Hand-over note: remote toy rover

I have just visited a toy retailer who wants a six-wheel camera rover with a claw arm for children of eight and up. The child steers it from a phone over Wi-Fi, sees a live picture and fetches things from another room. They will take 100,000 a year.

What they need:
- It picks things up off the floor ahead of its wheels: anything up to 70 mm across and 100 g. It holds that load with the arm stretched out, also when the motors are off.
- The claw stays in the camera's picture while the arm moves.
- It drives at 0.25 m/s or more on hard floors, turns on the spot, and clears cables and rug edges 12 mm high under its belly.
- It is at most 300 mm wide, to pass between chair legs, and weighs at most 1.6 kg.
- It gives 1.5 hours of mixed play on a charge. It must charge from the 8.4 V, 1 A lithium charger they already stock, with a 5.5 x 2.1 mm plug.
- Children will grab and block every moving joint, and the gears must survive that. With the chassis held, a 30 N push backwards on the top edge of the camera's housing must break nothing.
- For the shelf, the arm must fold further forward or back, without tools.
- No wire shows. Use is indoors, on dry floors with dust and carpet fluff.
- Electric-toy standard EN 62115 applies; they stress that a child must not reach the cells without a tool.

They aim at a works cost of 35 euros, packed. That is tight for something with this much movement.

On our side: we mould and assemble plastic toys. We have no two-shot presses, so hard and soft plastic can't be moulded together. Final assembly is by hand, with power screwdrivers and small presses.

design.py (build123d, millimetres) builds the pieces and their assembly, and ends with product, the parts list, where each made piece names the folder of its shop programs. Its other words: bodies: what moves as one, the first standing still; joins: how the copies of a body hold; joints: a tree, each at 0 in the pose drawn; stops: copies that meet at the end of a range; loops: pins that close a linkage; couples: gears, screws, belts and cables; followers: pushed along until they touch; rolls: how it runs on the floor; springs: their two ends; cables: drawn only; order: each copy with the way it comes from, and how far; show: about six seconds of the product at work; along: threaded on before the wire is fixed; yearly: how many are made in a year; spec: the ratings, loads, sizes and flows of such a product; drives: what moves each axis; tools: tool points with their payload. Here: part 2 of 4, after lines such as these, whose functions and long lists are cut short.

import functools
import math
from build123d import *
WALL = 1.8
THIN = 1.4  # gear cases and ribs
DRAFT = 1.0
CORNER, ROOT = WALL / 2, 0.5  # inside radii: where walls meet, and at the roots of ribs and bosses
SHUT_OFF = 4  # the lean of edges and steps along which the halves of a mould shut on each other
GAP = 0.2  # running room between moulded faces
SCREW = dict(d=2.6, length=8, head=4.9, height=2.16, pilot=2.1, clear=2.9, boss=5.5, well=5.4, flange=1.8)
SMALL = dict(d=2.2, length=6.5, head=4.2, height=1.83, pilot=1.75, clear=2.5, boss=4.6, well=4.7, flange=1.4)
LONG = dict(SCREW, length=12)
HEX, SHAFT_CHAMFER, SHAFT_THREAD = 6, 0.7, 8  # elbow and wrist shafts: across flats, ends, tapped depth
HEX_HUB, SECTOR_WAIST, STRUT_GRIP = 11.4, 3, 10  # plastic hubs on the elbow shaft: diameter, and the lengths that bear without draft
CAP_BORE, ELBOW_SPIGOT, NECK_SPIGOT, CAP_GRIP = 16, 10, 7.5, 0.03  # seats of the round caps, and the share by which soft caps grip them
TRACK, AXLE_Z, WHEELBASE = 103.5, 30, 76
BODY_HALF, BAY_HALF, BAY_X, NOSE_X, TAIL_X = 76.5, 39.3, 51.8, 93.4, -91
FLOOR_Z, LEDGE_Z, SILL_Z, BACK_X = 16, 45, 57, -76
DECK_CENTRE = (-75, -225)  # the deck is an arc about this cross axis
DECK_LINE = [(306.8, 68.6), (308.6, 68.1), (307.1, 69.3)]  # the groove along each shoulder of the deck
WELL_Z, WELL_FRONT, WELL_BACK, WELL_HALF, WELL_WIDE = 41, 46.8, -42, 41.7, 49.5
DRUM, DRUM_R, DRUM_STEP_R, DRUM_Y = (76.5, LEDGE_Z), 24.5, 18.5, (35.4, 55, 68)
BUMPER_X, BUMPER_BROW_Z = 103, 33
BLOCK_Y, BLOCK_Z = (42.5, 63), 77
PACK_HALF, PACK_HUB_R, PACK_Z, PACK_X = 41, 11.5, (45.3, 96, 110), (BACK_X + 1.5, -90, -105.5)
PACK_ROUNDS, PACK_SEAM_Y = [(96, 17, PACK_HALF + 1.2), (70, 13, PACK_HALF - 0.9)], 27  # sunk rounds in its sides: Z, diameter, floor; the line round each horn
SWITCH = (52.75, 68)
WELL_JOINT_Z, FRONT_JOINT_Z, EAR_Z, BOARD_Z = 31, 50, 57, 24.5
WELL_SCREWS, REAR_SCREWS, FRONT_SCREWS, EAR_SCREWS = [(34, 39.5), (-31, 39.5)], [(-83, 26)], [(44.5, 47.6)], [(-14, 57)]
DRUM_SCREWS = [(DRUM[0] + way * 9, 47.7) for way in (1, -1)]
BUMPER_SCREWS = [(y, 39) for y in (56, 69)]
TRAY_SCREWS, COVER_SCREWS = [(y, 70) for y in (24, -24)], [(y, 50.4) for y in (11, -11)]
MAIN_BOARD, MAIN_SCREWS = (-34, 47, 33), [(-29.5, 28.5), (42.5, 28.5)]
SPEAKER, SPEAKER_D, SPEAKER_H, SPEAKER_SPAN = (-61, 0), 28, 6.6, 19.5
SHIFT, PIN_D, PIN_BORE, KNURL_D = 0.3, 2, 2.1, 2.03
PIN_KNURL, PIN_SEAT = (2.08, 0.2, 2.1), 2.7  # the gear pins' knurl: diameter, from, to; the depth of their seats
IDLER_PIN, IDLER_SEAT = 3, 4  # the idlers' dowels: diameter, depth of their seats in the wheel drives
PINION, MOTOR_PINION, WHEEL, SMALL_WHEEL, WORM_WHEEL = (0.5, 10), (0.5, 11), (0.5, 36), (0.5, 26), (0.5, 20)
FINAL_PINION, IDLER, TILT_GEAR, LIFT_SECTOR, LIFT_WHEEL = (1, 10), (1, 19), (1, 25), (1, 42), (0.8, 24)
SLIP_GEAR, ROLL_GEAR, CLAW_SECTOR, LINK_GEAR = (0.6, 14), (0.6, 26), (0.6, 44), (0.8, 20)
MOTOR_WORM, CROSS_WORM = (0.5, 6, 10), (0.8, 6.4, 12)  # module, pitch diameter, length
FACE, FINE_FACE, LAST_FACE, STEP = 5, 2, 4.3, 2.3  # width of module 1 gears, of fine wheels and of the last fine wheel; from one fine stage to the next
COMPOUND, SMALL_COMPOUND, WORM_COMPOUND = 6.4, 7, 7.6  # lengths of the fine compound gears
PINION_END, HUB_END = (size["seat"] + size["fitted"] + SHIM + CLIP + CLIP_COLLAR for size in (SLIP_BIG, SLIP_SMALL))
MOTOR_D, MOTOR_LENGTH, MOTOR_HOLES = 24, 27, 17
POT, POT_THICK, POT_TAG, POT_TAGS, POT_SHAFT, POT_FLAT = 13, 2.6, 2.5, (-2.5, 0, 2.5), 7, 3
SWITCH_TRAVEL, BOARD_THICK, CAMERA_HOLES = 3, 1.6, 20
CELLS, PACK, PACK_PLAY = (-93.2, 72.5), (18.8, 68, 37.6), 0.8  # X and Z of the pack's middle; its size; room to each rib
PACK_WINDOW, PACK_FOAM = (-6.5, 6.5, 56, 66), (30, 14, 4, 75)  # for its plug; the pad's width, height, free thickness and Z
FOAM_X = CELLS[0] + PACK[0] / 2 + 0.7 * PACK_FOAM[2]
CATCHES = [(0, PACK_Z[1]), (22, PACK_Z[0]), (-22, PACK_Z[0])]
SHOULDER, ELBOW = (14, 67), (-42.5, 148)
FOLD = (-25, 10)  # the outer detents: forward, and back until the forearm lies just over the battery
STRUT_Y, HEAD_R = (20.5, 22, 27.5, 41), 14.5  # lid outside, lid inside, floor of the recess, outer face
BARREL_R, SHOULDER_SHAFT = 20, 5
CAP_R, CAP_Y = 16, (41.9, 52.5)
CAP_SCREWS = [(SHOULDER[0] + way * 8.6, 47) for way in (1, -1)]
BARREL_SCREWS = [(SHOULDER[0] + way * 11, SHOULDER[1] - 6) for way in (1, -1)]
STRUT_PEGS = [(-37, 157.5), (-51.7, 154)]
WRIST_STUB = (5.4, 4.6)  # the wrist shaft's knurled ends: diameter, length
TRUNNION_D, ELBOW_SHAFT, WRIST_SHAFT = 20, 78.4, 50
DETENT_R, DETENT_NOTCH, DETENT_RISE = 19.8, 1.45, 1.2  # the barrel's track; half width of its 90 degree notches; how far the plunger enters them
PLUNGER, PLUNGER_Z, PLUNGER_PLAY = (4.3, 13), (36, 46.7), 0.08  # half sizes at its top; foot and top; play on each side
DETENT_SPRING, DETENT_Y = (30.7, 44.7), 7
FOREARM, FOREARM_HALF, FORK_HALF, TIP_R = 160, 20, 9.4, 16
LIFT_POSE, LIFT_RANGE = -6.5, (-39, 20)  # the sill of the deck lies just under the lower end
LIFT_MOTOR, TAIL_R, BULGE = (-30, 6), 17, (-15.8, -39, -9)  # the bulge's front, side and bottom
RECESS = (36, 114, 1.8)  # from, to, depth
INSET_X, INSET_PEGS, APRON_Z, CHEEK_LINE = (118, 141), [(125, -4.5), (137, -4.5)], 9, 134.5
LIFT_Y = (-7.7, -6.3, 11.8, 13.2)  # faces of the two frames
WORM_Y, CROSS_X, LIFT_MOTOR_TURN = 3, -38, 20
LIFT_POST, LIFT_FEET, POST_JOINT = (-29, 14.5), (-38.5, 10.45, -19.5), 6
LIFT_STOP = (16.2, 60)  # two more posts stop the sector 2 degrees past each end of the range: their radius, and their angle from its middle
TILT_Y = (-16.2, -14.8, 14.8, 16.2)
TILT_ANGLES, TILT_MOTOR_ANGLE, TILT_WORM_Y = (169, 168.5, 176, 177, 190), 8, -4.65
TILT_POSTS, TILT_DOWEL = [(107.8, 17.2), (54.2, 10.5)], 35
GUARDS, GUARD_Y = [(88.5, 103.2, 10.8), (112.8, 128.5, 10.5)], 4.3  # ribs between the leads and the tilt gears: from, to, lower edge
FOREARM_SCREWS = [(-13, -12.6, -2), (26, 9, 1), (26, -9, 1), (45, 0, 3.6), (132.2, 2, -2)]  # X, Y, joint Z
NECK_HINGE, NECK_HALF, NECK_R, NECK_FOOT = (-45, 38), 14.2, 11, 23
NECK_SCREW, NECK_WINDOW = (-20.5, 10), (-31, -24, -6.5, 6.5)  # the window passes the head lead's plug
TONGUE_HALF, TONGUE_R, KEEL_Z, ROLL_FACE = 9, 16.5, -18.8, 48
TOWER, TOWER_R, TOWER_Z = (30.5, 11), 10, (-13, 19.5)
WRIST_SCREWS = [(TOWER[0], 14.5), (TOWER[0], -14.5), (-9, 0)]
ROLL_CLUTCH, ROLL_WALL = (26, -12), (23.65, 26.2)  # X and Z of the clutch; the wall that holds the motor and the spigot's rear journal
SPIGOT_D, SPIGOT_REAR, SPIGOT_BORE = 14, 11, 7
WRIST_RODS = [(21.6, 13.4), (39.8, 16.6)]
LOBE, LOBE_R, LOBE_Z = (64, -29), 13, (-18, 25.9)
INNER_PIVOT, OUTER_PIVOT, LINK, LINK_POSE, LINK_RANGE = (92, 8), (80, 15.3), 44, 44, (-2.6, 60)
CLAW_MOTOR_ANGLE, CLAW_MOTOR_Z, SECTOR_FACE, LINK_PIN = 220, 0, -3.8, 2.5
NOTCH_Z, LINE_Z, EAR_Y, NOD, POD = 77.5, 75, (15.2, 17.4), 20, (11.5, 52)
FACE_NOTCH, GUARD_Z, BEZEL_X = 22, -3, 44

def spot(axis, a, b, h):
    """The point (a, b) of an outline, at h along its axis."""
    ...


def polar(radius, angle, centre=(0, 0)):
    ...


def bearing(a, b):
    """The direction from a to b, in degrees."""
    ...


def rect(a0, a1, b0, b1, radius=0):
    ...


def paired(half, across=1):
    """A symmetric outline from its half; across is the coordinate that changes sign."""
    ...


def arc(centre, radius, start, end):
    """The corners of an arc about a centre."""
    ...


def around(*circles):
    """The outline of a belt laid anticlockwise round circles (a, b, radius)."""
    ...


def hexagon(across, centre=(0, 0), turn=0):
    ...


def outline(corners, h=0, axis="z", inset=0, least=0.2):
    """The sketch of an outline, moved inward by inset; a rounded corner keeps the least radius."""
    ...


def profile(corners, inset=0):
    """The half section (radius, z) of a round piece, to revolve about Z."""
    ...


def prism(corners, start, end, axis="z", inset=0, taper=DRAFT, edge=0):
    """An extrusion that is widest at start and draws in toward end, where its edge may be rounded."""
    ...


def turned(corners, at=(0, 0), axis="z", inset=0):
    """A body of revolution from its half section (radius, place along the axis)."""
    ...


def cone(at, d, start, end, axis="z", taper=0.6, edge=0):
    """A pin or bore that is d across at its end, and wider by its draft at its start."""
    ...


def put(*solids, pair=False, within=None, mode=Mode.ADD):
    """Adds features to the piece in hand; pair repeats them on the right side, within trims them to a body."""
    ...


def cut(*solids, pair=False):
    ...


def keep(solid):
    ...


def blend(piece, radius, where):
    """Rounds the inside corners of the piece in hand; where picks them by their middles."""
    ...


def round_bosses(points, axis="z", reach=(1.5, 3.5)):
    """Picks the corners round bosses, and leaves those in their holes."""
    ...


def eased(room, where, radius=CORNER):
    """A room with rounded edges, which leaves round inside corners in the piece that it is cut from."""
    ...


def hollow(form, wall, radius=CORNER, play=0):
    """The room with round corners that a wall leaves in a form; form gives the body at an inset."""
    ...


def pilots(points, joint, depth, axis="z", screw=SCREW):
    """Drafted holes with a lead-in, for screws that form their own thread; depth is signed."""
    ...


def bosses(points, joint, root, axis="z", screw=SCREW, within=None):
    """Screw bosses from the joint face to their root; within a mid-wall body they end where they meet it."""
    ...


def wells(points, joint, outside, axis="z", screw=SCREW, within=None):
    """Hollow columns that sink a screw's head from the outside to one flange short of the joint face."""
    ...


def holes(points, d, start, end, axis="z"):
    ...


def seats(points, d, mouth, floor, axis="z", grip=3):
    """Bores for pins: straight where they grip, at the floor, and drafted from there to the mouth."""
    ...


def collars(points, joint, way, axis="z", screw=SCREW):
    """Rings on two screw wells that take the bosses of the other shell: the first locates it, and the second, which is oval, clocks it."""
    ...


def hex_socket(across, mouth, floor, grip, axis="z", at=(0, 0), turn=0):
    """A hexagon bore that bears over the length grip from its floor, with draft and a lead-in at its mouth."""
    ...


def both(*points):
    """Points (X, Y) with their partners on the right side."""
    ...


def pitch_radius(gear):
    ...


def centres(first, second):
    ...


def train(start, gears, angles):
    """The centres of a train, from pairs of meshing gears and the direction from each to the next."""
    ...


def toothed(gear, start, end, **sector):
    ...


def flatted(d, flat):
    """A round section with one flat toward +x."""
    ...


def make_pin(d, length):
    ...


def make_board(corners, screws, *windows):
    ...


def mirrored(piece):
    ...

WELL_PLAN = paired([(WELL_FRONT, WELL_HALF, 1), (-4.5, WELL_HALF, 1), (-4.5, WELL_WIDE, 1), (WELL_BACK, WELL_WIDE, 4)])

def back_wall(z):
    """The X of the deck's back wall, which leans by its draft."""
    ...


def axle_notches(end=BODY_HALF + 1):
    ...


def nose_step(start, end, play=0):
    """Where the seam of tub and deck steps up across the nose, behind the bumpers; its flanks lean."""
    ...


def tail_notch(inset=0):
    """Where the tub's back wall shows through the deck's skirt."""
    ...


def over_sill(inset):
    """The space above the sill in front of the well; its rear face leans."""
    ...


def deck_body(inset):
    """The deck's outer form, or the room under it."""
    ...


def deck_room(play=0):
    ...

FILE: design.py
def drum_section():
    face, step, end = DRUM_Y
    return [(0, face), (16.5, face + 0.3), (17, face + 1), (18, face + 1), (18.5, face + 0.4), (21.6, face + 1.2), (22, face + 2), (DRUM_R - 1, face + 2.2), (DRUM_R, face + 3.7), (DRUM_R, 43.5), (DRUM_R - 0.4, 44), (DRUM_R - 0.4, step - 4),
            (DRUM_STEP_R + 2.4, step, 1), (DRUM_STEP_R, step + 0.3), (DRUM_STEP_R, 60), (DRUM_STEP_R - 0.5, 60.5), (DRUM_STEP_R - 0.8, end - 4.5), (DRUM_STEP_R - 4.6, end - 0.8, 1), (0, end)]


def drum_opening():
    _, step, end = DRUM_Y
    return turned([(0, 30), (DRUM_R + GAP, 30), (DRUM_R + GAP, step - 3), (DRUM_STEP_R + 2.8, step + 0.3), (DRUM_STEP_R + GAP, step + 0.6), (DRUM_STEP_R + GAP, end - 4.5), (DRUM_STEP_R - 4.2, end - 0.3), (0, end + 0.5)], DRUM, "y")


def deck_windows():
    """The switch's window in its oval hollow, and the openings for the pack's screws and plug."""
    y, z = SWITCH
    return [prism(rect(y - 3, y + 3, z - 3 - SWITCH_TRAVEL, z + 3, 0.8), TAIL_X - 1, TAIL_X + 3.6, "x"), prism(rect(y - 5, y + 5, z - 8 - SWITCH_TRAVEL, z + 7, 4.9), TAIL_X, TAIL_X + 1.9, "x", taper=3),
            *holes(TRAY_SCREWS, SCREW["clear"], BACK_X - 2, BACK_X + 3, "x"), prism(rect(*PACK_WINDOW, 1.5), BACK_X - 2, BACK_X + 3, "x")]


def make_deck():
    with BuildPart() as deck:
        add(deck_body(0))
        put(prism([(BACK_X + 0.8, LEDGE_Z - 1), (TAIL_X + 5.5, LEDGE_Z - 1), (BACK_X - 2, 68, 1), (BACK_X + 0.8, 68)], 60, 75, "y", taper=0) & prism(rect(-100, -70, 67.8, 69.6), LEDGE_Z - 2, 70, taper=0.6), pair=True)
        blend(deck, CORNER, lambda at: at.X < BACK_X + 1)
        cut(deck_room())
        cut(nose_step(BAY_X - 5, 100, 0.2))
        cut(prism(WELL_PLAN, 100, SILL_Z - WALL - 0.5, inset=-0.4, taper=0.5))
        cut(drum_opening(), prism(rect(SHOULDER[0] - CAP_R - 0.4, SHOULDER[0] + CAP_R + 0.4, 30, CAP_Y[1] + 0.4, 3), 100, SHOULDER[1] - 6, taper=0.5), *axle_notches(), tail_notch(), pair=True)
        cut(turned(DECK_LINE, DECK_CENTRE, "y") & prism(rect(-68, 60, 60, 80), LEDGE_Z, 100, taper=0), pair=True)
        put(*[prism(rect(y - 1.05, y + 1.05, AXLE_Z + 0.2, LEDGE_Z - 4.8), TAIL_X + 1, TAIL_X - 7.5, "x", edge=0.5) for y in [5.4 * (k - 6.5) for k in range(14)]])
        blend(deck, ROOT, lambda at: at.X < TAIL_X + 0.5 and abs(at.Y) < 36.5 and AXLE_Z + 2 < at.Z < LEDGE_Z - 7)
        put(prism(rect(-36.2, 36.2, LEDGE_Z - 5.2, LEDGE_Z - 3.2), TAIL_X + 1, TAIL_X - 5, "x", edge=0.5))
        bosses(both(*EAR_SCREWS), EAR_Z, 100, within=deck_body(WALL / 2))
        bosses(both(*FRONT_SCREWS), FRONT_JOINT_Z, 100, within=deck_body(WALL / 2))
        bosses(both(*REAR_SCREWS), WELL_JOINT_Z, LEDGE_Z - WALL / 2)
        blend(deck, ROOT, round_bosses(both(*EAR_SCREWS, *FRONT_SCREWS, *REAR_SCREWS)))
        # switch seat
        y, z = SWITCH
        put(*[prism(rect(TAIL_X + 2, TAIL_X + 9.5, y + way * 4.2 - 0.8, y + way * 4.2 + 0.8), BLOCK_Z - 1, z - 6, taper=0.5) for way in (1, -1)])
        cut(*deck_windows())
    return deck.part


def flared(start, end, foot, near, far):
    """A block from start to end in X that widens upward from its foot, as a shut-off does."""
    return prism([(start, foot), (end, foot), polar(45, 90 - SHUT_OFF, (end, foot)), polar(45, 90 + SHUT_OFF, (start, foot))], near, far, "y", taper=0)


def cap_notch(far=60):
    """Where the well's wall gives way to the shoulder cap."""
    x, z = SHOULDER
    return flared(x - CAP_R - 0.6, x + CAP_R + 0.3, z, 30, far)


def over_ear(far):
    (x, _), = EAR_SCREWS
    return flared(x - 3.9, x + 3.9, EAR_Z - 0.5, WELL_WIDE + 0.8, far)


def make_well():
    x, z = SHOULDER
    with BuildPart() as well:
        put(prism(WELL_PLAN, 92, WELL_Z, inset=-WALL - 0.4, taper=0.5) & deck_room(0.15))
        cut(prism(WELL_PLAN, 92, WELL_Z + WALL, inset=-0.4, taper=0.5, edge=CORNER), over_sill(WALL + 0.15))
        cut(cap_notch(), pair=True)
        shelf = rect(x - CAP_R - 0.9, x + CAP_R + 0.2, WELL_HALF + 0.5, CAP_Y[1] + 0.2, 0.5)
        gussets = [prism([(WELL_HALF + 1, z - 1), (CAP_Y[1] - 0.5, z - 1), (WELL_HALF + 1, z - 14)], x - 9, x + 9, "x", taper=0) & prism(rect(x + way * 4.2 - 0.8, x + way * 4.2 + 0.8, 40, 60), z, z - 15, taper=0.6) for way in (1, -1)]
        (a, b), = EAR_SCREWS
        ears = [prism(rect(a - 3.6, a + 3.6, WELL_WIDE + 0.8, b + 3.6, 0.5), EAR_Z, EAR_Z - WALL), over_ear(b) & prism(rect(a - 9, a + 9, WELL_WIDE, WELL_WIDE + 2.6), EAR_Z - 0.5, 90, taper=0.6) & deck_room(0.15)]
        put(prism(shelf, z, z - WALL), prism([(x - 5, z - 1), (x + 5, z - 1), (x + 4, z - 4.4, 3), (x - 4, z - 4.4, 3)], WELL_HALF + 1, CAP_Y[1] - 0.2, "y", taper=0), *gussets, *ears, pair=True)
        cut(*holes([SHOULDER], SHOULDER_SHAFT, WELL_HALF - 1, 50.1, "y"), *holes(CAP_SCREWS, SCREW["clear"], z - 3, z), *holes(EAR_SCREWS, SCREW["clear"], EAR_Z - 3, EAR_Z), pair=True)
        bosses(both(*WELL_SCREWS), WELL_JOINT_Z, WELL_Z + 0.5)
        # the detent's pocket with the ribs that carry its springs, and harness slots
        pocket, (floor, _), top = rect(x - PLUNGER[0], x + PLUNGER[0], -PLUNGER[1], PLUNGER[1], 0.8), DETENT_SPRING, PLUNGER_Z[1]
        put(*[prism(pocket, WELL_Z + 1, end, inset=-1.7, taper=0.6) for end in (floor - THIN, top - 0.3)])
        keel = prism([(WELL_BACK, WELL_Z + 0.5), (WELL_FRONT, WELL_Z + 0.5), (WELL_FRONT, WELL_Z - 3), (x + 8, WELL_Z - 8.5), (x - 8, WELL_Z - 8.5), (WELL_BACK, WELL_Z - 2)], 4, 7, "y", taper=0)
        put(keel & prism(rect(-60, 60, 4.5, 5.7), WELL_Z + 1, WELL_Z - 9, taper=0.6), pair=True)
        blend(well, ROOT, lambda at: at.Z < WELL_Z + WALL + 0.1)
        blend(well, ROOT, lambda at: WELL_Z + 9 < at.Z < z - 1 and at.X > x - CAP_R - 1 and WELL_HALF + 1.8 < abs(at.Y) < 50)
        cut(prism(pocket, top, floor, inset=-PLUNGER_PLAY, taper=0.5, edge=ROOT), prism(pocket, top, top - 0.8, inset=-0.8, taper=42), *[prism(rect(x - 14, x + 14, side * 21, side * 29, 3.5), WELL_Z + WALL, WELL_Z) for side in (1, -1)])
        put(cone((x, DETENT_Y), 3, floor - 0.2, floor + 2, taper=5), pair=True)
    return well.part


def detent_notch(half=PLUNGER[1] + 0.5):
    """A notch under the barrel's axis, as a prism; the plunger's ridge has its flanks."""
    apex = DETENT_NOTCH - DETENT_R
    return prism([(0, apex), (-3, apex - 3), (3, apex - 3)], -half, half, "y", taper=0)


def make_detent_plunger():
    # Two springs push its ridge into the barrel's notches: 0.8 N m without friction and 1.7 dry; the flanks would lock only at a friction of 0.41
    x, y = PLUNGER
    foot, top, seat = (z - SHOULDER[1] for z in (*PLUNGER_Z, DETENT_SPRING[1]))
    with BuildPart() as plunger:
        put(prism(rect(-x, x, -y, y, 0.8), top, foot, taper=0.5, edge=0.3), detent_notch(y - 0.5) & prism(rect(-x, x, -y, y), top, DETENT_RISE - DETENT_R, taper=0))
        cut(prism(rect(-x, x, -y, y, 0.8), foot, seat, inset=1.25, taper=0.5))
        put(cone((0, DETENT_Y), 3, seat + 0.2, seat - 2, taper=5), pair=True)
    return plunger.part


def make_shoulder_cap():
    face, end = CAP_Y
    section = [(0, face), (CAP_R - 0.6, face + 0.4), (CAP_R, face + 1), (CAP_R, face + 3.5), (CAP_R - 1.8, face + 5.6, 1), (CAP_R - 2.2, face + 6), (CAP_R - 2.3, end - 1.8), (CAP_R - 4.5, end - 0.3, 1), (0, end)]
    upper = prism(rect(-20, 20, 30, 60), 0, 20, taper=0)
    with BuildPart() as cap:
        put(turned(section, axis="y") & upper)
        room = turned([(0, face + 1.6), (CAP_R - 4, face + 2), (CAP_R - 4, end - 2.2), (0, end - 1.5)], axis="y") & prism(rect(-5.9, 5.9, 30, 60), -1, 20)
        cut(eased(room.solid(), lambda at: at.Z > 0))
        cut(*pilots([(a - SHOULDER[0], b) for a, b in CAP_SCREWS], 0, 7.2))
        cut(*holes([(0, 0)], SHOULDER_SHAFT, face - 1, 50.1, "y"))
    return cap.part


def make_drum():
    face, step, end = DRUM_Y
    room = [(0, face + 3), (DRUM_R - WALL - 0.2, face + 3), (DRUM_R - WALL - 0.4, step - 4.6), (DRUM_STEP_R + 1.4, step - WALL), (DRUM_STEP_R - WALL - 0.3, step - WALL + 0.4), (DRUM_STEP_R - WALL - 0.8, end - 5.2), (DRUM_STEP_R - 5.4, end - 2.5), (0, end - WALL)]
    with BuildPart() as drum:
        put(turned(drum_section(), axis="y"))
        cut(eased((turned(room, axis="y") & prism(rect(-30, 30, face + 3.7, 80), 0, 30)).solid(), lambda at: at.Z > 1), prism([(face + 3.7, 0), (face + 3.2, -30), (80, -30), (80, 0)], -30, 30, "x", taper=0))
        screws = [(a - DRUM[0], b) for a, b in DRUM_SCREWS]
        bosses(screws, 0, 20, within=turned(rect(0, DRUM_R - 1.3, 41, 52), axis="y"))
        blend(drum, ROOT, round_bosses(screws))
    return drum.part


def make_bumper():
    back, inner, top = NOSE_X + 0.05, BAY_HALF + 0.1, LEDGE_Z - 0.1
    with BuildPart() as bumper:
        put(prism([(inner, FLOOR_Z, 0.8), (BODY_HALF, FLOOR_Z, 0.8), (BODY_HALF, top, 2.5), (inner, top, 0.8)], back, BUMPER_X, "x"))
        put(prism([(DRUM_Y[0] + 0.6, 23, 0.5), (inner + 1, 23), (inner + 1, top - 0.2), (DRUM_Y[0] + 0.6, top - 0.2, 0.5)], DRUM[0] + DRUM_R + GAP, BUMPER_X, "x"), prism(rect(inner - 0.25, inner + 1, 23, top - 0.2), BUMPER_X - 1.5, back, "x", taper=0.6))
        cut(prism([(back + 3, FLOOR_Z - 0.5), (BUMPER_X + 0.2, BUMPER_BROW_Z), (BUMPER_X + 0.2, FLOOR_Z - 0.5)], inner, 80, "y", taper=0) & prism(rect(inner + 1.5, 90, 0, 50), BUMPER_X + 1, back, "x"))
        cut(prism(rect(inner + 2.6, BODY_HALF - 2, FLOOR_Z + WALL, BUMPER_BROW_Z, 0.5), BUMPER_X, back + WALL, "x"), prism(rect(inner + WALL, BODY_HALF - WALL, BUMPER_BROW_Z + WALL, top - WALL, 1.2), back, BUMPER_X - WALL, "x", edge=CORNER))
        put(*[prism(rect(y - 0.7, y + 0.7, BUMPER_BROW_Z + 1, top - 1), BUMPER_X - 1, back + 0.5, "x", taper=0.5) for y, _ in BUMPER_SCREWS])
        bosses(BUMPER_SCREWS, back, BUMPER_X - 1, "x")
        blend(bumper, ROOT, lambda at: at.Y > inner + 2 and abs(at.X - back - WALL) < 0.01)
    return bumper.part


def make_right_bumper():
    return mirrored(make_bumper())


def pack_body(start, end, inset):
    """One half of the battery's shell, from the seam at start to its face at end."""
    bottom, notch, top = PACK_Z
    horn = max(2, inset + 1.6)
    front = paired([(PACK_HALF, bottom, 4), (PACK_HALF, top - 4, horn), (PACK_HALF - 4, top, horn), (17, top, horn), (15, notch, 2)], 0)
    side = [(back_wall(30) - 0.02, 30), (back_wall(top) - 0.02, top + 0.5, 13.5), (PACK_X[2] + 10, top + 0.5, 4), (PACK_X[2] - 0.1, top - 10, 4), (PACK_X[2] - 0.1, bottom + 5, 3), (PACK_X[2] + 15, 30)]
    hub = turned([(0, 30), (PACK_HUB_R, 30), (PACK_HUB_R, PACK_HALF + 0.8), (PACK_HUB_R - 1.4, PACK_HALF + 1.8), (0, PACK_HALF + 2.2)], (start, notch), "y", inset) & prism(rect(0, 50, 0, top), start, end, "x", taper=0)
    shell = prism(front, start, end + inset * math.copysign(1, start - end), "x", inset, 2, 1.6 * (not inset)) & prism(side, -50, 50, "y", inset, 0)
    return (shell + hub + hub.mirror(Plane.XZ)).solid()


def catch_windows():
    return [prism(rect(PACK_X[1] + 2.5, PACK_X[1] + 6, y - 4.5, y + 4.5), z - 2.6, z + 2.6, taper=0) for y, z in CATCHES]


def pack_rounds():
    return [cone((PACK_X[1], z), d, floor + 3, floor, "y", 10) for z, d, floor in PACK_ROUNDS]


def pack_shell(end):
    """What both halves of the battery's case have: the wall, the rounds and the lines round the horns."""
    seam = PACK_X[1]
    add(pack_body(seam, end, 0))
    cut(eased(pack_body(seam, end, WALL), lambda at: abs(at.X - seam) > 1 and abs(at.Y) < PACK_HALF - WALL, 0.7))
    line = prism(rect(PACK_SEAM_Y - 0.2, PACK_SEAM_Y + 0.2, PACK_Z[1] - 20, 120), seam + 1.1 * (end - seam), seam, "x", -0.17, 0.55)
    cut(*pack_rounds(), (line & pack_body(seam, end, -0.3)) - pack_body(seam, end, 0.35), pair=True)


def make_battery_tray():
    front, seam, _ = PACK_X
    with BuildPart() as tray:
        pack_shell(front)
        put(*[cone(at, SCREW["boss"], front - 2, CELLS[0] + PACK[0] / 2 + PACK_PLAY, "x") for at in TRAY_SCREWS])
        wide, high, _, z = PACK_FOAM
        plinth = rect(-wide / 2 - 0.5, wide / 2 + 0.5, z - high / 2 - 0.5, z + high / 2 + 0.5, 1)
        put(prism(plinth, back_wall(z) - WALL / 2, FOAM_X, "x"))
        cut(prism(plinth, front + 1, FOAM_X + WALL, "x", WALL))
        # two screws, which the deck hides, keep the cells shut in
        wells(COVER_SCREWS, seam, back_wall(COVER_SCREWS[0][1]), "x", SMALL)
        cut(*pilots(TRAY_SCREWS, back_wall(TRAY_SCREWS[0][1]), -7, "x"), prism(rect(*PACK_WINDOW, 1.5), front + 1, front - 4, "x"), *catch_windows())
    return tray.part


def make_battery_cover():
    _, seam, back = PACK_X
    with BuildPart() as cover:
        pack_shell(back)
        cut(cone((0, 74), 27, back - 1, back + 0.7, "x", 30))
        # ribs stand round the pack with play; a foam pad presses it on the two at its back
        z, (_, long, high) = CELLS[1], (size / 2 + PACK_PLAY for size in PACK)
        cradle = [rect(29.3, 30.7, z - 14, z + 14), rect(29.3, 30.7, 40, z - high), rect(29.3, 30.7, z + high, z + high + 5), rect(long, 45, z + 9.3, z + 10.7)]
        put(*[prism(rib, back + 1, end, "x", taper=0.5) for rib, end in zip(cradle, [CELLS[0] - PACK[0] / 2] + [seam - 0.5] * 3)], pair=True, within=pack_body(seam, back, WALL / 2))
        blend(cover, ROOT, lambda at: 29 < abs(at.Y) < PACK_HALF - WALL + 0.1 and at.X > back + 1 and (abs(at.Y) < 31 or at.Z < z + 11))
        bosses(COVER_SCREWS, seam, back, "x", SMALL, pack_body(seam, back, WALL / 2))
        for y, z in CATCHES:
            way = math.copysign(1, z - CELLS[1])
            hook = [(seam - 4, 0.9), (back + 1.2, WALL + 0.2), (back + 1.2, WALL + 1.55), (seam + 5.6, WALL + 1.3), (seam + 5.6, WALL + 0.7), (seam + 3.6, WALL - 0.5), (seam + 2.6, WALL - 0.5), (seam + 2.6, WALL + 0.15), (seam, WALL + 0.15), (seam, 0.9)]
            put(prism([(a, z - way * b) for a, b in hook], y - 5, y + 5, "y", taper=0) & prism(rect(y - 4.2, y + 4.2, z - 9, z + 9), back, seam + 6, "x", taper=0.6))
        cut(*[prism(rect(way * 6.5 - 0.75, way * 6.5 + 0.75, PACK_Z[1] - 3.2, PACK_Z[1] + 1), seam + 0.1, back + 4, "x", taper=0.6) for way in (1, -1)])
        put(*[prism(rect(seam - 6, seam - 1, y - 0.5, y + 0.5), PACK_Z[1] - 0.6, PACK_Z[1] + 0.7) for y in (-2.8, 0, 2.8)])
    return cover.part


def make_switch_knob():
    with BuildPart() as knob:
        put(prism(rect(-4.4, 4.4, -7.5, 7.5, 4), -2.7, -4.6, "x", taper=8), prism(rect(-2.7, 2.7, -2.7, 2.7, 0.6), -3, -0.3, "x"))
        put(*[prism(rect(-3, 3, z - 0.5, z + 0.5, 0.3), -4.4, -5.3, "x") for z in (-4, -2, 0, 2, 4)])
        cut(prism(rect(-1.53, 1.53, -1.53, 1.53), 0, -2.62, "x", taper=0))
    return knob.part


def make_speaker_clamp():
    with BuildPart() as clamp:
        put(prism(around((-SPEAKER_SPAN, 0, 3.8), (SPEAKER_SPAN, 0, 3.8)), 0, WALL))
        put(prism(rect(-SPEAKER_SPAN + 4, SPEAKER_SPAN - 4, -0.6, 0.6), WALL - 0.2, WALL + 2.5), cone((0, 0), 6, 0.2, -0.1))
        cut(*holes([(way * SPEAKER_SPAN, 0) for way in (1, -1)], SCREW["clear"], 0, WALL))
    return clamp.part


def make_main_board():
    rear, front, half = MAIN_BOARD
    return make_board(rect(rear, front, -half, half, 2), [(at, SCREW["clear"]) for at in both(*MAIN_SCREWS)])


# ======== Struts

def rotated(point, angle, centre=(0, 0)):
    return polar(math.dist(point[:2], centre), bearing(centre, point) + angle, centre)


FOOT_DROP = SHOULDER[1] - WELL_Z - WALL - 0.05  # each toe meets the well's floor at its end of the fold
TOES = [rotated((SHOULDER[0] + reach, SHOULDER[1] - FOOT_DROP), -FOLD[reach < 0], SHOULDER) for reach in (20, 4.5, -4.5, -15)]
STRUT_OUTLINE = [(*TOES[0], 2), (45.8, 73, 32), (22.5, 106, 150), (-11, 143, 120), *arc(ELBOW, HEAD_R, 55, 232), (-30, 117, 60), (-17, 88, 100), (-10, 62, 20), (*TOES[3], 3), (*TOES[2], 4), (SHOULDER[0], TOES[2][1], 4), (*TOES[1], 4)]
STRUT_RECESS = [(27, 84.5, 2.5), (16.8, 101.3, 60), (-21.5, 143, 4), (-37.3, 128.8, 4), (-27.3, 117.6, 50), (-13.2, 84.5, 2.5)]


def harness_entry():
    _, rim, floor, _ = STRUT_Y
    return prism(rect(SHOULDER[0] - 4.6, SHOULDER[0] + 5.8, 20, 50), rim, floor + 1.5, "y", taper=SHUT_OFF)

def make_strut():
    _, rim, floor, face = STRUT_Y
    with BuildPart() as strut:
        put(prism(STRUT_OUTLINE, rim, face, "y", taper=0.6, edge=0.9))
        room = prism(STRUT_OUTLINE, rim, face - WALL, "y", WALL, 0.6) - prism(STRUT_RECESS, face, floor - WALL, "y", -WALL, 1.5) - prism([(-36, 129), (-42, 127), (-27, 104), (-22.5, 108), (-27, 118)], face, floor - WALL, "y")
        cut(eased(room.solid(), lambda at: at.Y > rim + 0.1))
        cut(prism(STRUT_RECESS, face, floor, "y", taper=1.5, edge=1.5))
        put(cone(SHOULDER, 8.8, face - 1, rim, "y"), cone(ELBOW, HEX_HUB, face - 1, floor, "y"), turned([(8.6, face - 0.5), (ELBOW_SPIGOT, face - 0.5), (ELBOW_SPIGOT, face + 2.2), (9.7, face + 2.6), (8.7, face + 2.6)], ELBOW, "y"),
            *[cone(at, 4.8, face - 1, rim, "y") for at in STRUT_PEGS])
        wells(BARREL_SCREWS, rim, face, "y", LONG)
        cut(cone(SHOULDER, SHOULDER_SHAFT + 0.12, face, rim, "y", 0.5), *hex_socket(HEX + 0.02, floor, face - WALL, STRUT_GRIP, "y", ELBOW, ELBOW_CLOCK), *holes([ELBOW], 3.2, floor, face, "y"), *[turned([(0, rim), (1.35, rim), (1.18, rim + 0.3), (1.18, rim + 4), (1, face - WALL), (0, face - WALL)], at, "y") for at in STRUT_PEGS])
        cut(harness_entry())
    return strut.part


def make_strut_lid():
    face, rim = STRUT_Y[:2]
    with BuildPart() as lid:
        put(prism(STRUT_OUTLINE, rim, face, "y"))
        put(turned([(0, rim), (TRUNNION_D / 2 + 1.6, rim), (TRUNNION_D / 2 + 1.6, face - 0.3), (TRUNNION_D / 2, face - 0.3), (TRUNNION_D / 2, face - 3.1), (TRUNNION_D / 2 - 0.4, face - 3.5), (0, face - 3.5)], ELBOW, "y"),
            *[cone(at, 2.2, rim, rim + 4, "y", 0, 0.3) for at in STRUT_PEGS])
        cut(cone(ELBOW, TRUNNION_D - 3.4, rim, face - 4, "y"), *holes([SHOULDER], SHOULDER_SHAFT + 0.2, face, rim, "y"), *holes(BARREL_SCREWS, SCREW["clear"], face, rim, "y"))
    return lid.part


def make_right_strut():
    return mirrored(make_strut())


def make_right_strut_lid():
    return mirrored(make_strut_lid())


def make_barrel():
    half, centre, track = STRUT_Y[0], (0, 0), PLUNGER[1] + 0.5
    screws = [(a - SHOULDER[0], b - SHOULDER[1]) for a, b in BARREL_SCREWS]
    sector = [centre, polar(30, -90 - FOLD[1] - 9), polar(30, -90 - FOLD[0] + 9)]
    with BuildPart() as barrel:
        put(turned(paired([(0, half), (BARREL_R - 0.25, half), (BARREL_R, 0)]), axis="y"))
        room = turned([(0, 0.9), (BARREL_R - WALL - 0.45, 0.9), (BARREL_R - WALL - 0.2, half), (0, half)], axis="y")
        pad = turned([(BARREL_R - 3.3, 0), (BARREL_R, 0), (BARREL_R, track + 1), (BARREL_R - 3.15, track + 1)], axis="y") & prism(sector, 0, half, "y")
        cut(room - pad, pair=True)
        for way in (1, -1):
            bosses(screws, way * half, way * 0.4, "y")
        blend(barrel, CORNER, lambda at: abs(at.Y) < 1)
        # the detent's track, and its three notches
        cut(turned(rect(DETENT_R, BARREL_R + 1, -track, track), axis="y") & prism(sector, -half, half, "y", taper=0), *[detent_notch().rotate(Axis.Y, angle) for angle in (0, *FOLD)])
        cut(*holes([centre], SHOULDER_SHAFT + 0.4, -2, 2, "y"))
    return barrel.part


def hex_shaft(length, tapped=False, stub=None):
    end, corner = length / 2, HEX / math.sqrt(3)
    with BuildPart() as shaft:
        extrude(outline(hexagon(HEX), -end), length, dir=(0, 0, 1))
        keep(turned(paired([(0, end), (corner - SHAFT_CHAMFER, end), (corner + 0.5, end - SHAFT_CHAMFER - 0.5)])))
        hole = [(0, end), (1.5, end), (1.5, end - SHAFT_THREAD), (1.25, end - SHAFT_THREAD), (1.25, end - SHAFT_THREAD - 2), (0, end - SHAFT_THREAD - 2.75)]
        for way in (1, -1) if tapped else ():
            cut(turned([(r, way * z) for r, z in hole]))
        if stub:
            r, shoulder = stub[0] / 2, end - stub[1]
            keep(turned(paired([(0, end), (r - 0.4, end), (r, end - 0.4), (r, shoulder), (corner + 0.5, shoulder - (corner + 0.5 - r))])))
    return shaft.part


def make_elbow_shaft():
    return hex_shaft(ELBOW_SHAFT, tapped=True)


def make_wrist_shaft():
    return hex_shaft(WRIST_SHAFT, stub=WRIST_STUB)


def make_shoulder_shaft():
    return make_pin(SHOULDER_SHAFT, 100)


def round_cap(radius, height, top, seat, inside=()):
    """A domed cap with a sunk middle; its mouth, of radius seat, is at z = 0."""
    with BuildPart() as cap:
        revolve(profile([(0, height - 0.7), (top - 1.5, height - 0.7), (top - 1.1, height), (top, height, 0.5), (radius - 0.05 * height, 0.55 * height, 0.7 * height), (radius, 0), (0, 0)]), Axis.Z)
        cut(turned([(0, 0), (seat + 0.3, 0), (seat, 0.3), (seat, min(2.7, height - 2.2)), (min(top - 0.5, seat - 0.2), height - 2.1), (0, height - 2.1)]))
        for solid in inside:
            put(solid)
    return cap.part


def make_elbow_cap():
    return round_cap(HEAD_R - 0.4, 7, 9.6, ELBOW_SPIGOT * (1 - CAP_GRIP))


def make_wrist_cap():
    journal = cone((0, 0), 9.8, 7.2, -5.3, taper=0.5, edge=0.4) - prism(hexagon(HEX + 0.15), -5.4, 0.6, taper=0.6) - seats([(0, 0)], WRIST_STUB[0] - 0.06, 0, 5.1, grip=3.6)[0]
    return round_cap(TIP_R - 0.5, 8.6, 9.5, 13.3, [journal])


def cap_spigot(d):
    return turned([(6.6, 1), (6.7, -1.7), (d / 2 - 0.4, -1.7), (d / 2, -1.3), (d / 2, 1)])


def make_tower_cap():
    return round_cap(9.4, 3.8, 7, 6.6, [cap_spigot(CAP_BORE * (1 + CAP_GRIP))])


def make_lobe_cap():
    stop = LOBE_Z[0] + HUB_END + 0.3  # a ring keeps the claw's clutch on its shaft
    return round_cap(LOBE_R - 0.6, 3.4, 10.4, 6.6, [cap_spigot(CAP_BORE - 0.3), turned([(3, 1.6), (3.1, stop), (4.3, stop), (4.4, 1.6)])])


def make_neck_cap():
    return round_cap(NECK_R - 0.2, 10.4, 6.8, NECK_SPIGOT * (1 - CAP_GRIP))


# ======== Forearm

FOREARM_SIDE = [(-42, -24, 5), (2, -24, 14), (24, -15, 12), (34, -6.5, 12), (56, -1.2, 80), (84, -0.3, 200), (104, -1.3, 80), (120, -4.6, 60), (135, -12, 30), *arc((FOREARM, 0), TIP_R, -102, 82),
                (119, 22.2, 30), (88, 23.8, 300), (53, 21.8, 200), (23, 19, 3), (11, 26.5, 3), (-9, NECK_FOOT, 3)]
FOREARM_SEAM = [(-60, 0), (24, 0), (46, 3.5), (108, 3.5), (126, 0), (190, 0)]
FOREARM_WELLS = [*FOREARM_SCREWS, *[(*at, LIFT_FEET[2]) for at in both(LIFT_FEET[:2])]]
RECESS_SIDE = [(RECESS[0], 5.6, 2.5), (80, 8, 200), (RECESS[1], 6, 2.5), (RECESS[1], 18, 2.5), (82, 19.8, 200), (RECESS[0], 16, 2.5)]
RECESS_RIB = [(RECESS[0] + 3, 9.5, 1.2), (80, 12.2, 200), (RECESS[1] - 3, 10.6, 1.2), (RECESS[1] - 3, 13.8, 1.2), (82, 15.5, 200), (RECESS[0] + 3, 12.6, 1.2)]


@functools.cache
def forearm_body(way, inset):
    """The outer form of the upper (way = 1) or lower shell, or the room in it."""
    seam = prism([*FOREARM_SEAM, (190, way * 40), (-60, way * 40)], -50, 50, "y", taper=0)
    widest = 0 if way > 0 else 4
    sides = lambda right: prism(rect(-60, 190, right, FOREARM_HALF), widest - way, widest + way * 35, inset=inset, taper=0.7)
    lean = way * math.tan(math.radians(DRAFT))
    tail, front = lambda z, radius: (LIFT_MOTOR[0] - TAIL_R - 0.1 + lean * z, z, radius), lambda z, radius: (BULGE[0] - lean * z, z, radius)
    with BuildPart() as body:
        put(prism([tail(NECK_FOOT, TAIL_R), tail(-12, 10), *FOREARM_SIDE], -30, 30, "y", inset, 0) & sides(-FOREARM_HALF))
        if not inset:
            fillet(body.faces().filter_by(lambda f: abs(f.normal_at().Y) > 0.99).edges(), 1.1)
        put(prism([tail(NECK_FOOT, TAIL_R - 0.1), tail(BULGE[2], 8.6), front(BULGE[2], 8.6), front(NECK_FOOT, 2.5)], -45, -FOREARM_HALF + 4, "y", inset, 0) & sides(BULGE[1]))
        if way > 0:
            cut(prism(RECESS_SIDE, FOREARM_HALF + 0.2, FOREARM_HALF - RECESS[2] + 0.1, "y", taper=20) if not inset else prism(rect(RECESS[0] - 2, RECESS[1] + 2, FOREARM_HALF - RECESS[2] - inset + 0.35, 30), 30, -1, taper=0.5), pair=True)
        keep(seam)
    return body.part.solid()


def forearm_openings(way, inset=0, reach=FOREARM_HALF + 1):
    """The fork for the wrist, and the bores of the trunnions and the wrist caps."""
    bores = [cone(at, d + 0.2 - 2 * inset, side * 16, side * reach, "y", 0) for at, d in (((0, 0), TRUNNION_D), ((FOREARM, 0), 10)) for side in (1, -1)]
    return [prism(rect(INSET_X[1] - 1.5 * (way < 0), 190, -FORK_HALF - 0.2, FORK_HALF + 0.2, 0.5), -way * 5, way * 30, inset=inset, taper=0.6), *bores]


def forearm_shell(way):
    add(forearm_body(way, 0))
    room, seam = forearm_body(way, WALL), Wire.make_polygon([(x, 0, z) for x, z in FOREARM_SEAM], close=False)
    off_seam = lambda at: seam.distance_to((at.X, 0, at.Z)) > 0.3
    cut(eased(room, lambda at: off_seam(at) and not (at.X < -20 and -17 < at.Y < -15), 0.6) if way > 0 else eased(room, off_seam))
    cut(*forearm_openings(way))


def make_upper_forearm():
    inside, floor = forearm_body(1, WALL / 2), FOREARM_HALF - RECESS[2]
    with BuildPart() as shell:
        forearm_shell(1)
        put(prism(RECESS_RIB, floor - 0.1, floor + 0.8, "y", taper=20), pair=True)
        cut(Solid.extrude(outline([(CHEEK_LINE, FOREARM_HALF - 0.35), (CHEEK_LINE + 0.6, FOREARM_HALF + 0.3), (CHEEK_LINE - 0.6, FOREARM_HALF + 0.3)]), (0, -0.35, 25)), pair=True)
        for a, b, joint in FOREARM_SCREWS:
            bosses([(a, b)], joint, 30, within=inside + prism(rect(-20, 140, -18, 18), 0.5, -5, taper=0) if joint < 0 else inside)
        put(*[prism(rect(start, end, GUARD_Y - 0.65, GUARD_Y + 0.65), 24, low, taper=0.5) for start, end, low in GUARDS], within=inside)
        cut(*holes(both(NECK_SCREW), SCREW["clear"], NECK_FOOT - 3, 30), prism(rect(*NECK_WINDOW, 1), 24, NECK_FOOT - 3), *holes(INSET_PEGS, 3.2, 15, 30))
    return shell.part


def make_lower_forearm():
    with BuildPart() as shell:
        forearm_shell(-1)
        for a, b, joint in FOREARM_WELLS:
            put(cone((a, b), SCREW["well"] + 2.4, -30, joint) & (forearm_body(-1, WALL / 2) + prism(rect(-20, 140, -18, 18), -0.5, 5, taper=0) if joint > 0 else forearm_body(-1, WALL / 2)))
            cut(cone((a, b), SCREW["well"], -30, joint - SCREW["flange"]), *holes([(a, b)], SCREW["clear"], joint - 3, joint))
        (*rear, joint), *_, (*front, _) = FOREARM_SCREWS
        collars([rear, front], joint, 1)
        # a rib keeps the lift's potentiometer in its seat
        beside = LIFT_Y[0] - POT_THICK
        put(prism(rect(-5, 5, beside - 1.55, beside), -23, -POT_SHAFT / 2 - 0.5, taper=0.5, edge=0.4), within=forearm_body(-1, WALL / 2))
    return shell.part


def make_forearm_inset():
    rear, front = INSET_X
    slope = (22.2 - 16.2) / (119 - 161)
    roof = lambda x: 22.25 + slope * (x - 119)
    with BuildPart() as inset:
        put(prism([(rear + 3, roof(rear + 3)), (front, roof(front)), (front, roof(front) + 1.5), (rear + 3, roof(rear + 3) + 1.5)], -10, 10, "y", taper=0) & prism(paired([(front, 9.2), (rear + 7, 9.2, 1), (rear + 3.2, 6, 1)]), 15, 26))
        put(*[prism([(x - 0.6, roof(x) + 1), (x + 0.6, roof(x) + 1), (x + 0.4, roof(x) + 2.2), (x - 0.4, roof(x) + 2.2)], -6.5, 6.5, "y", taper=0) for x in range(rear + 6, front, 3)],
            prism(rect(front - 0.3, front + 1.7, -9.1, 9.1), roof(front) + 1.2, APRON_Z, taper=0.6) - prism(rect(front - 1, front + 0.3, -10, 10), roof(front), 0, taper=-0.6),
            *[cone(at, 3, roof(at[0]) + 0.8, roof(at[0]) - 2.6, taper=0, edge=0.3) for at in INSET_PEGS])
    return inset.part


# Lift drive: motor worm, cross shaft with a second worm, slip pinion, sector on the elbow shaft
LIFT_SLIP_X = CROSS_X + pitch_radius(LIFT_WHEEL) + CROSS_WORM[1] / 2
LIFT_SLIP = (LIFT_SLIP_X, -math.sqrt(centres(FINAL_PINION, LIFT_SECTOR) ** 2 - LIFT_SLIP_X ** 2))
SECTOR_TURN = bearing((0, 0), LIFT_SLIP) + sum(LIFT_RANGE) / 2 - LIFT_POSE
ELBOW_CLOCK = SECTOR_TURN + LIFT_POSE
LIFT_MOTOR_SCREWS = [polar(MOTOR_HOLES / 2, angle, LIFT_MOTOR) for angle in (LIFT_MOTOR_TURN, LIFT_MOTOR_TURN + 180)]
LIFT_POSTS = [LIFT_POST, *[polar(LIFT_STOP[0], ELBOW_CLOCK - limit + way * LIFT_STOP[1]) for limit, way in zip(LIFT_RANGE, (1, -1))]]
LIFT_OUTLINE = around((4.5, 0.5, 8), (*LIFT_POSTS[2], 4.1), (*LIFT_POST, 4.1), (-38.5, 8, 4.2), (-38.5, -15, 4.4), (*LIFT_POSTS[1], 4.1))
CROSS_SEATS = [(7.5, 11.7), (-18.4, -13.8)]


def lift_frame(outside, inside):
    """What both frames have: plate, seats of the cross shaft, and a foot."""
    x, y, z = LIFT_FEET
    way = math.copysign(1, outside)
    put(prism(LIFT_OUTLINE, inside, outside, "y"))
    put(*[prism(rect(CROSS_X - 2.1, CROSS_X + 2.1, *seat, 0.5), inside + way * 0.5, WORM_Y, "y", taper=0.5) for seat in CROSS_SEATS])
    put(prism(rect(x - 2.7, x + 2.7, z, z + 8.2, 0.5), outside, outside - 5.5, "y"))
    cut(*holes([(CROSS_X, WORM_Y)], PIN_BORE, -17.3, 11.1), *holes([(0, 0)], HEX_HUB + 0.3, outside, inside, "y"), *pilots([(x, way * y)], z, 7))


def make_right_lift_frame():
    outside, inside = LIFT_Y[:2]
    with BuildPart() as frame:
        lift_frame(outside, inside)
        bosses(LIFT_POSTS, POST_JOINT, inside - 0.4, "y", SMALL)
        put(cone(LIFT_SLIP, 4.2, inside, inside - PIN_SEAT, "y"))
        put(*[prism(rect(way * POT / 2, way * (POT / 2 + 1.4), -5, 5), outside + 0.5, outside - POT_THICK, "y", edge=0.4) for way in (1, -1)])
        cut(*holes([LIFT_MOTOR], 7.3, outside, inside, "y"), *holes(LIFT_MOTOR_SCREWS, 2.2, outside, inside, "y"), *holes([LIFT_SLIP], PIN_D, inside - PIN_SEAT, inside, "y"))
    return frame.part


def make_left_lift_frame():
    _, _, inside, outside = LIFT_Y
    with BuildPart() as frame:
        lift_frame(outside, inside)
        put(cone(LIFT_SLIP, 4.6, inside + 0.5, outside + 2.4, "y"))
        wells(LIFT_POSTS, POST_JOINT, outside, "y", SMALL)
        collars(LIFT_POSTS[1::-1], POST_JOINT, -1, "y", SMALL)
        cut(*holes([LIFT_SLIP], PIN_D + 0.12, inside, outside + 3, "y"))
    return frame.part


# Tilt drive: output gear, idler, slip pinion, two compound gears, worm wheel
TILT_MESHES = [(TILT_GEAR, IDLER), (IDLER, FINAL_PINION), (WHEEL, PINION), (SMALL_WHEEL, PINION), (SMALL_WHEEL, PINION)]
TILT_POINTS = train((FOREARM, 0), TILT_MESHES, TILT_ANGLES)
TILT_SPANS = [(start, start + length) for start, length in ((-14.6, FACE), (-14.6, PINION_END), (-8.2, SMALL_COMPOUND), (-5.5, SMALL_COMPOUND), (TILT_WORM_Y - 1.25, WORM_COMPOUND))]  # what each gear takes of its pin
TILT_WORM = polar(pitch_radius(WORM_WHEEL) + MOTOR_WORM[1] / 2, 90 + TILT_MOTOR_ANGLE, TILT_POINTS[5])
TILT_MOTOR = polar(-7.4, TILT_MOTOR_ANGLE, TILT_WORM)
TILT_OUTLINE = [(50.3, 5.6, 2), (70, 2.4, 20), (104, 1.6, 60), (122, -2.6, 30), (142, -9.5, 20), *arc((FOREARM, 0), 9.5, -90, 73), (138, 17.2, 20), (117, 20.1, 30), (88, 21.4, 100), (50.3, 19.2, 2)]


def along_tilt_motor(a0, a1, b0, b1):
    """A rectangle laid along the tilt motor, measured from its face."""
    return [rotated((TILT_MOTOR[0] + a, TILT_MOTOR[1] + b), TILT_MOTOR_ANGLE, TILT_MOTOR) for a, b, _ in rect(a0, a1, b0, b1)]


def tilt_frame(outside, inside, ends, play):
    """What both frames have: plate, gear bosses and the motor's cradle."""
    root, bores = (outside + inside) / 2, [IDLER_PIN + play / 2] + [PIN_D + play] * 4
    posts = [(at, end, bore) for at, end, bore in zip(TILT_POINTS[1:], ends, bores) if abs(end - inside) > 0.05]
    put(prism(TILT_OUTLINE, inside, outside, "y"))
    put(*[cone(at, bore + (2.2 if bore > IDLER_PIN else 1.65), root, end, "y") for at, end, bore in posts])
    put(*[prism(along_tilt_motor(*rib), root, TILT_WORM_Y, "y", taper=0.5) for rib in ((0, 1.8, -4.8, 4.8), (-26.9, -25.05, -6.8, 6.8))], prism(along_tilt_motor(-9, 0.5, -9.3, -7.5), root, TILT_WORM_Y + math.copysign(3, root), "y", taper=0.5))
    motor = Plane((TILT_MOTOR[0], TILT_WORM_Y, TILT_MOTOR[1]), (0, 1, 0), spot("y", *polar(1, TILT_MOTOR_ANGLE), 0)).location
    cut(turned([(0, -28), (5.03, -28), (5.03, -25.05), (7, -25.05), (7, 0.05), (3.03, 0.05), (3.03, 2), (0, 2)]).moved(motor), *holes(TILT_POINTS[:1], 10.1, -20, 20, "y"))
    # the idler's dowel runs from plate to plate; the short pins bear next to their gears
    cut(*[hole for at, end, bore in posts for hole in (seats([at], bore, end, outside, "y") if bore > IDLER_PIN else seats([at], bore, outside, end, "y"))])


def make_right_tilt_frame():
    outside, inside, far, _ = TILT_Y
    with BuildPart() as frame:
        tilt_frame(outside, inside, [span[0] - GAP for span in TILT_SPANS], 0)
        for at, d, outer in zip(TILT_POINTS[1:3], (IDLER_PIN - 0.04, PIN_D), (2 * IDLER_PIN, 4.4)):
            put(cone(at, outer, outside, inside - PIN_SEAT, "y"))
            cut(*holes([at], d, inside, inside - PIN_SEAT, "y"))
        bosses(TILT_POSTS, POST_JOINT, inside - 0.4, "y", SMALL)
    return frame.part


def make_left_tilt_frame():
    _, _, inside, outside = TILT_Y
    with BuildPart() as frame:
        tilt_frame(outside, inside, [span[1] + GAP for span in TILT_SPANS], 0.16)
        put(*[prism(rect(FOREARM - 4, FOREARM + 4, way * (POT / 2 + 0.05), way * (POT / 2 + 1.5)), inside + 0.5, inside - POT_THICK, "y", taper=0.5, edge=0.5) for way in (1, -1)])
        wells(TILT_POSTS, POST_JOINT, outside, "y", SMALL)
        collars(TILT_POSTS, POST_JOINT, -1, "y", SMALL)
    return frame.part


def neck_notches():
    """Where the head's lead enters and leaves the neck."""
    return [prism(corners, 0, 3.5, "y", -0.1, SHUT_OFF) for corners in (rect(*NECK_WINDOW[:2], 0, NECK_FOOT + 3), rect(-41, -35, 44, 70))]


def make_neck_half():
    hinge, (x, y) = NECK_HINGE, NECK_SCREW
    side = [(-10, NECK_FOOT, 0.5), (-29.5, 50.5, 7), *arc(hinge, NECK_R, 96, 284), (-37, 27.5, 1), (-35, NECK_FOOT, 0.5)]
    with BuildPart() as neck:
        put(prism([(-10, NECK_FOOT - 0.3), *side[1:-1], (-35, NECK_FOOT - 0.3)], 0, NECK_HALF, "y", edge=0.7))
        put(prism([rotated((hinge[0] + a, hinge[1] + b), NOD - LIFT_POSE, hinge) for a, b, _ in rect(-13.6, -8, GUARD_Z - 2.6, GUARD_Z - 0.02)], 0, NECK_HALF - 1.2, "y", taper=0.5))  # the stop lug stays clear of the head's cheeks
        cut(prism([(a, b, WALL + 1.3 if b == NECK_FOOT else radius) for a, b, radius in side], 0, NECK_HALF - WALL, "y", WALL, edge=CORNER))
        put(cone(hinge, 7.6, NECK_HALF - 1, 0, "y"), prism([(x - 2.6, NECK_FOOT + 1), (x + 8, NECK_FOOT + 1), (x + 3.2, NECK_FOOT + 8), (x - 2.6, NECK_FOOT + 8, 0.5)], NECK_HALF - 1, y - 2.6, "y"))
        blend(neck, ROOT, round_bosses([hinge], "y", (3.5, 4.5)))
        cut(cone(hinge, 4.15, 0, NECK_HALF, "y"), *pilots([NECK_SCREW], NECK_FOOT, 7), *neck_notches())
        cut(prism(rect(-50, 0, 10, NECK_FOOT), -1, 20, "y", taper=0))
    return neck.part


def make_right_neck_half():
    return mirrored(make_neck_half())


# ======== Wrist

def octagon(half_a, half_b, corner, radius=0.6):
    return [(a * half_a - c * a * corner, b * half_b - (1 - c) * b * corner, radius) for a, b, order in ((1, 1, (0, 1)), (-1, 1, (1, 0)), (-1, -1, (0, 1)), (1, -1, (1, 0))) for c in order]


@functools.cache
def wrist_body(way, inset):
    height = TONGUE_R if way > 0 else -KEEL_Z
    side = [(-TONGUE_R, -way * 3), (-TONGUE_R - 0.3 * (way < 0), way * height, TONGUE_R - 0.5), (60, way * height), (60, -way * 3)]
    plan = lambda corners, top=25: prism(corners, 0, way * top, inset=inset, taper=0.7)
    with BuildPart() as body:
        put(prism(side, -30, 30, "y", inset, 0) & plan(paired([(ROLL_FACE - 0.3, 12), (22, 12, 1), (19.6, TONGUE_HALF, 0.5), (-20, TONGUE_HALF)])))
        put(prism(octagon(18.9, height + 0.6, 9.4), 30, 60, "x", inset, 0) & plan(rect(41.5, ROLL_FACE, -18.5, 18.5)))
        put(prism(around((TOWER[0], -TOWER[1], TOWER_R), (TOWER[0], TOWER[1], TOWER_R)), 0, way * 12, inset=inset, taper=0.7) & plan(rect(0, 60, -TOWER[1], TOWER[1])))
        put(cone(TOWER, 2 * (TOWER_R - inset) - 0.5, 0, TOWER_Z[way > 0] - way * inset, taper=0.7, edge=0.8 * (not inset)), pair=True)
    return body.part.solid()


def wrist_bores():
    """For the wrist shaft and the roll spigot."""
    return [prism(hexagon(HEX + 0.03), -40, 40, "y", taper=0), *holes([(0, 0)], SPIGOT_D + 0.2, 44.5, 70, "x")]


def lead_entry():
    return prism(rect(-14.1, -5.5, 6.5, 40, 0.5), 0, 5.8, taper=SHUT_OFF)


def wrist_shell(way):
    add(wrist_body(way, 0))
    put(prism(rect(36, 42.4, 8, 17.4, 0.5), 0, way * 10), prism(rect(38, 42.2, 8, 13.5, 0.5), 0, 15 if way > 0 else -12.5), pair=True)
    put(*[cone(at, d, 0, way * height, taper=0.7, edge=0.5) for at in WRIST_RODS for d, height in ((3, 14 if way > 0 else 11.5), (4.4, 1.5))], pair=True)
    # a hub keeps the tilt's potentiometer in its seat
    put(cone((0, 0), 10.4, TONGUE_HALF - 1, TILT_Y[2] - POT_THICK - GAP, "y", 0) & prism(rect(-6, 6, 0, TILT_Y[2] - POT_THICK - GAP), 0, way * 6))
    cut(hollow(functools.partial(wrist_body, way), WALL - 0.2, 0.8))
    inside = wrist_body(way, 0.8)
    put(prism(rect(*ROLL_WALL, -12, 12), way * 20, 0, taper=0.5), *[prism(rect(-5.2, 5.2, side * 6.05, side * 12), way * 20, 0, taper=0.5) for side in (1, -1)],
        *[prism(rect(ROLL_WALL[0] - 2.2, ROLL_WALL[1], side * (POT / 2 - 0.08), side * (POT / 2 + 1.6)), way * 20, 0, taper=0.5) for side in (1, -1)], within=inside)
    cut(*wrist_bores(), *holes([(0, 0)], SPIGOT_REAR + 0.2, ROLL_WALL[0], ROLL_WALL[1] + 0.5, "x"))


def make_upper_wrist():
    with BuildPart() as shell:
        wrist_shell(1)
        top = TOWER_Z[1]
        put(turned([(0, top - 4.4), (9.2, top - 4.4), (9.3, top - 1), (0, top - 1)], TOWER), pair=True)
        wells(WRIST_SCREWS[:2], 0, top - 2.8, screw=SMALL)
        collars(WRIST_SCREWS[:2], 0, -1, screw=SMALL)
        bosses(WRIST_SCREWS[2:], 0, 20, screw=SMALL, within=wrist_body(1, 0.8))
        # three ribs hold the roll motor down, and the front two keep the potentiometer on the spigot
        motor, behind = ROLL_CLUTCH[1] + 5.05, ROLL_WALL[0] - POT_THICK - 0.05
        for start, end, inner, outer in ((behind - 1.6, behind, 4, 7.2), (behind - 1.6, behind, -4, -7.2), (6.4, 8, -1, -7.2)):
            put(prism(rect(start, end, inner, outer), TONGUE_R - 1, motor, taper=0.5))
            put(prism(rect(start, end, (inner + outer) / 2, 2 * outer), TONGUE_R - 1, 0, taper=0.5), within=wrist_body(1, 0.8))
        # the leads come in through the tongue's side, close to the axis
        cut(lead_entry())
        put(*[prism(rect(36.5, 42, y - 0.6, y + 0.6), TONGUE_R - 0.5, TONGUE_R + 3) for y in (-2.6, 2.6)])
        cut(cone(TOWER, CAP_BORE, top, top - 2.8, taper=0), pair=True)
    return shell.part


def make_lower_wrist():
    (clutch, z), face = ROLL_CLUTCH, ROLL_WALL[0]
    with BuildPart() as shell:
        wrist_shell(-1)
        inside = wrist_body(-1, 0.8)
        # the motor's bed; its rear stop passes under the rotor's bearing
        put(prism(rect(face - 25.6, face - 24, -3.3, 3.3), -20, z - 2.8, taper=0.5), *[prism(rect(x, x + 1.4, -9, 9), -20, z + 4, taper=0.5) for x in (6.5, 19.5)],
            *[prism(rect(44, 46.6, y - 1.2, y + 1.2), -20, -3.4, taper=0.5) for y in (-9.5, 9.5)], prism(rect(clutch + HUB_END + 0.3, clutch + HUB_END + 1.6, -2.5, 2.5), -20, z + 1.5, taper=0.5), within=inside)
        cut(prism(rect(face - 24.2, face + 0.1, -6.15, 6.15), z + 6, z - 5, taper=0.6), prism(rect(face - 1, clutch + 1, -2.2, 2.2), 0, z - 2.1, taper=0.5))
        bosses(WRIST_SCREWS[:2], 0, -20, screw=SMALL, within=inside)
        wells(WRIST_SCREWS[2:], 0, KEEL_Z, screw=SMALL, within=inside)
    return shell.part


def make_roll_spigot():
    """Along z: the potentiometer's flat, rear journal, gear, thrust collar with its stop lug, hollow journal, and the flange that the palm traps."""
    gear, face, journal = ROLL_CLUTCH[0] + 4, ROLL_FACE, ROLL_WALL[0] + GAP
    with BuildPart() as spigot:
        extrude(flatted(POT_SHAFT, POT_FLAT).moved(Pos(0, 0, journal - 3)), 3, dir=(0, 0, 1))
        put(cone((0, 0), SPIGOT_REAR, gear, journal, taper=0.55))
        toothed(ROLL_GEAR, gear, gear + 4)
        revolve(profile([(0, gear + 4), (6.4, gear + 4), (6.4, face - 3.6), (8, face - 3.5), (8, face - 1.9), (SPIGOT_D / 2, face - 1.8), (SPIGOT_D / 2, face + 2.6), (0, face + 2.6)]), Axis.Z)
        put(prism(rect(-1.4, 1.4, 7, 10.4, 0.3), face - 3.5, face - 1.9, taper=0), *[prism(rect(-11, 11, face + 2.3, face + 4.1), 0, way * 8.5, "x", taper=0.6) & prism(rect(-8.5, 8.5, -11, 11, 2), face, face + 5, taper=0) for way in (1, -1)])
        cut(turned([(0, 20), (2, 20), (2.06, journal + 1.6), (SPIGOT_BORE / 2 - 0.06, journal + 2.6), (SPIGOT_BORE / 2 + 0.2, face + 5), (0, face + 5)]))
    return spigot.part


# ======== Hand

CLAW_MOTOR = polar(centres(SLIP_GEAR, CLAW_SECTOR), CLAW_MOTOR_ANGLE, (OUTER_PIVOT[0], -OUTER_PIVOT[1]))
CLAW_SEAT = Pos(*CLAW_MOTOR) * Rot(0, 0, bearing(LOBE, CLAW_MOTOR) + 90)  # so turned, the motor's tags lie under the hollow of the lobe's cap
CLAW_SECTOR_TURN = CLAW_MOTOR_ANGLE + sum(LINK_RANGE) / 2
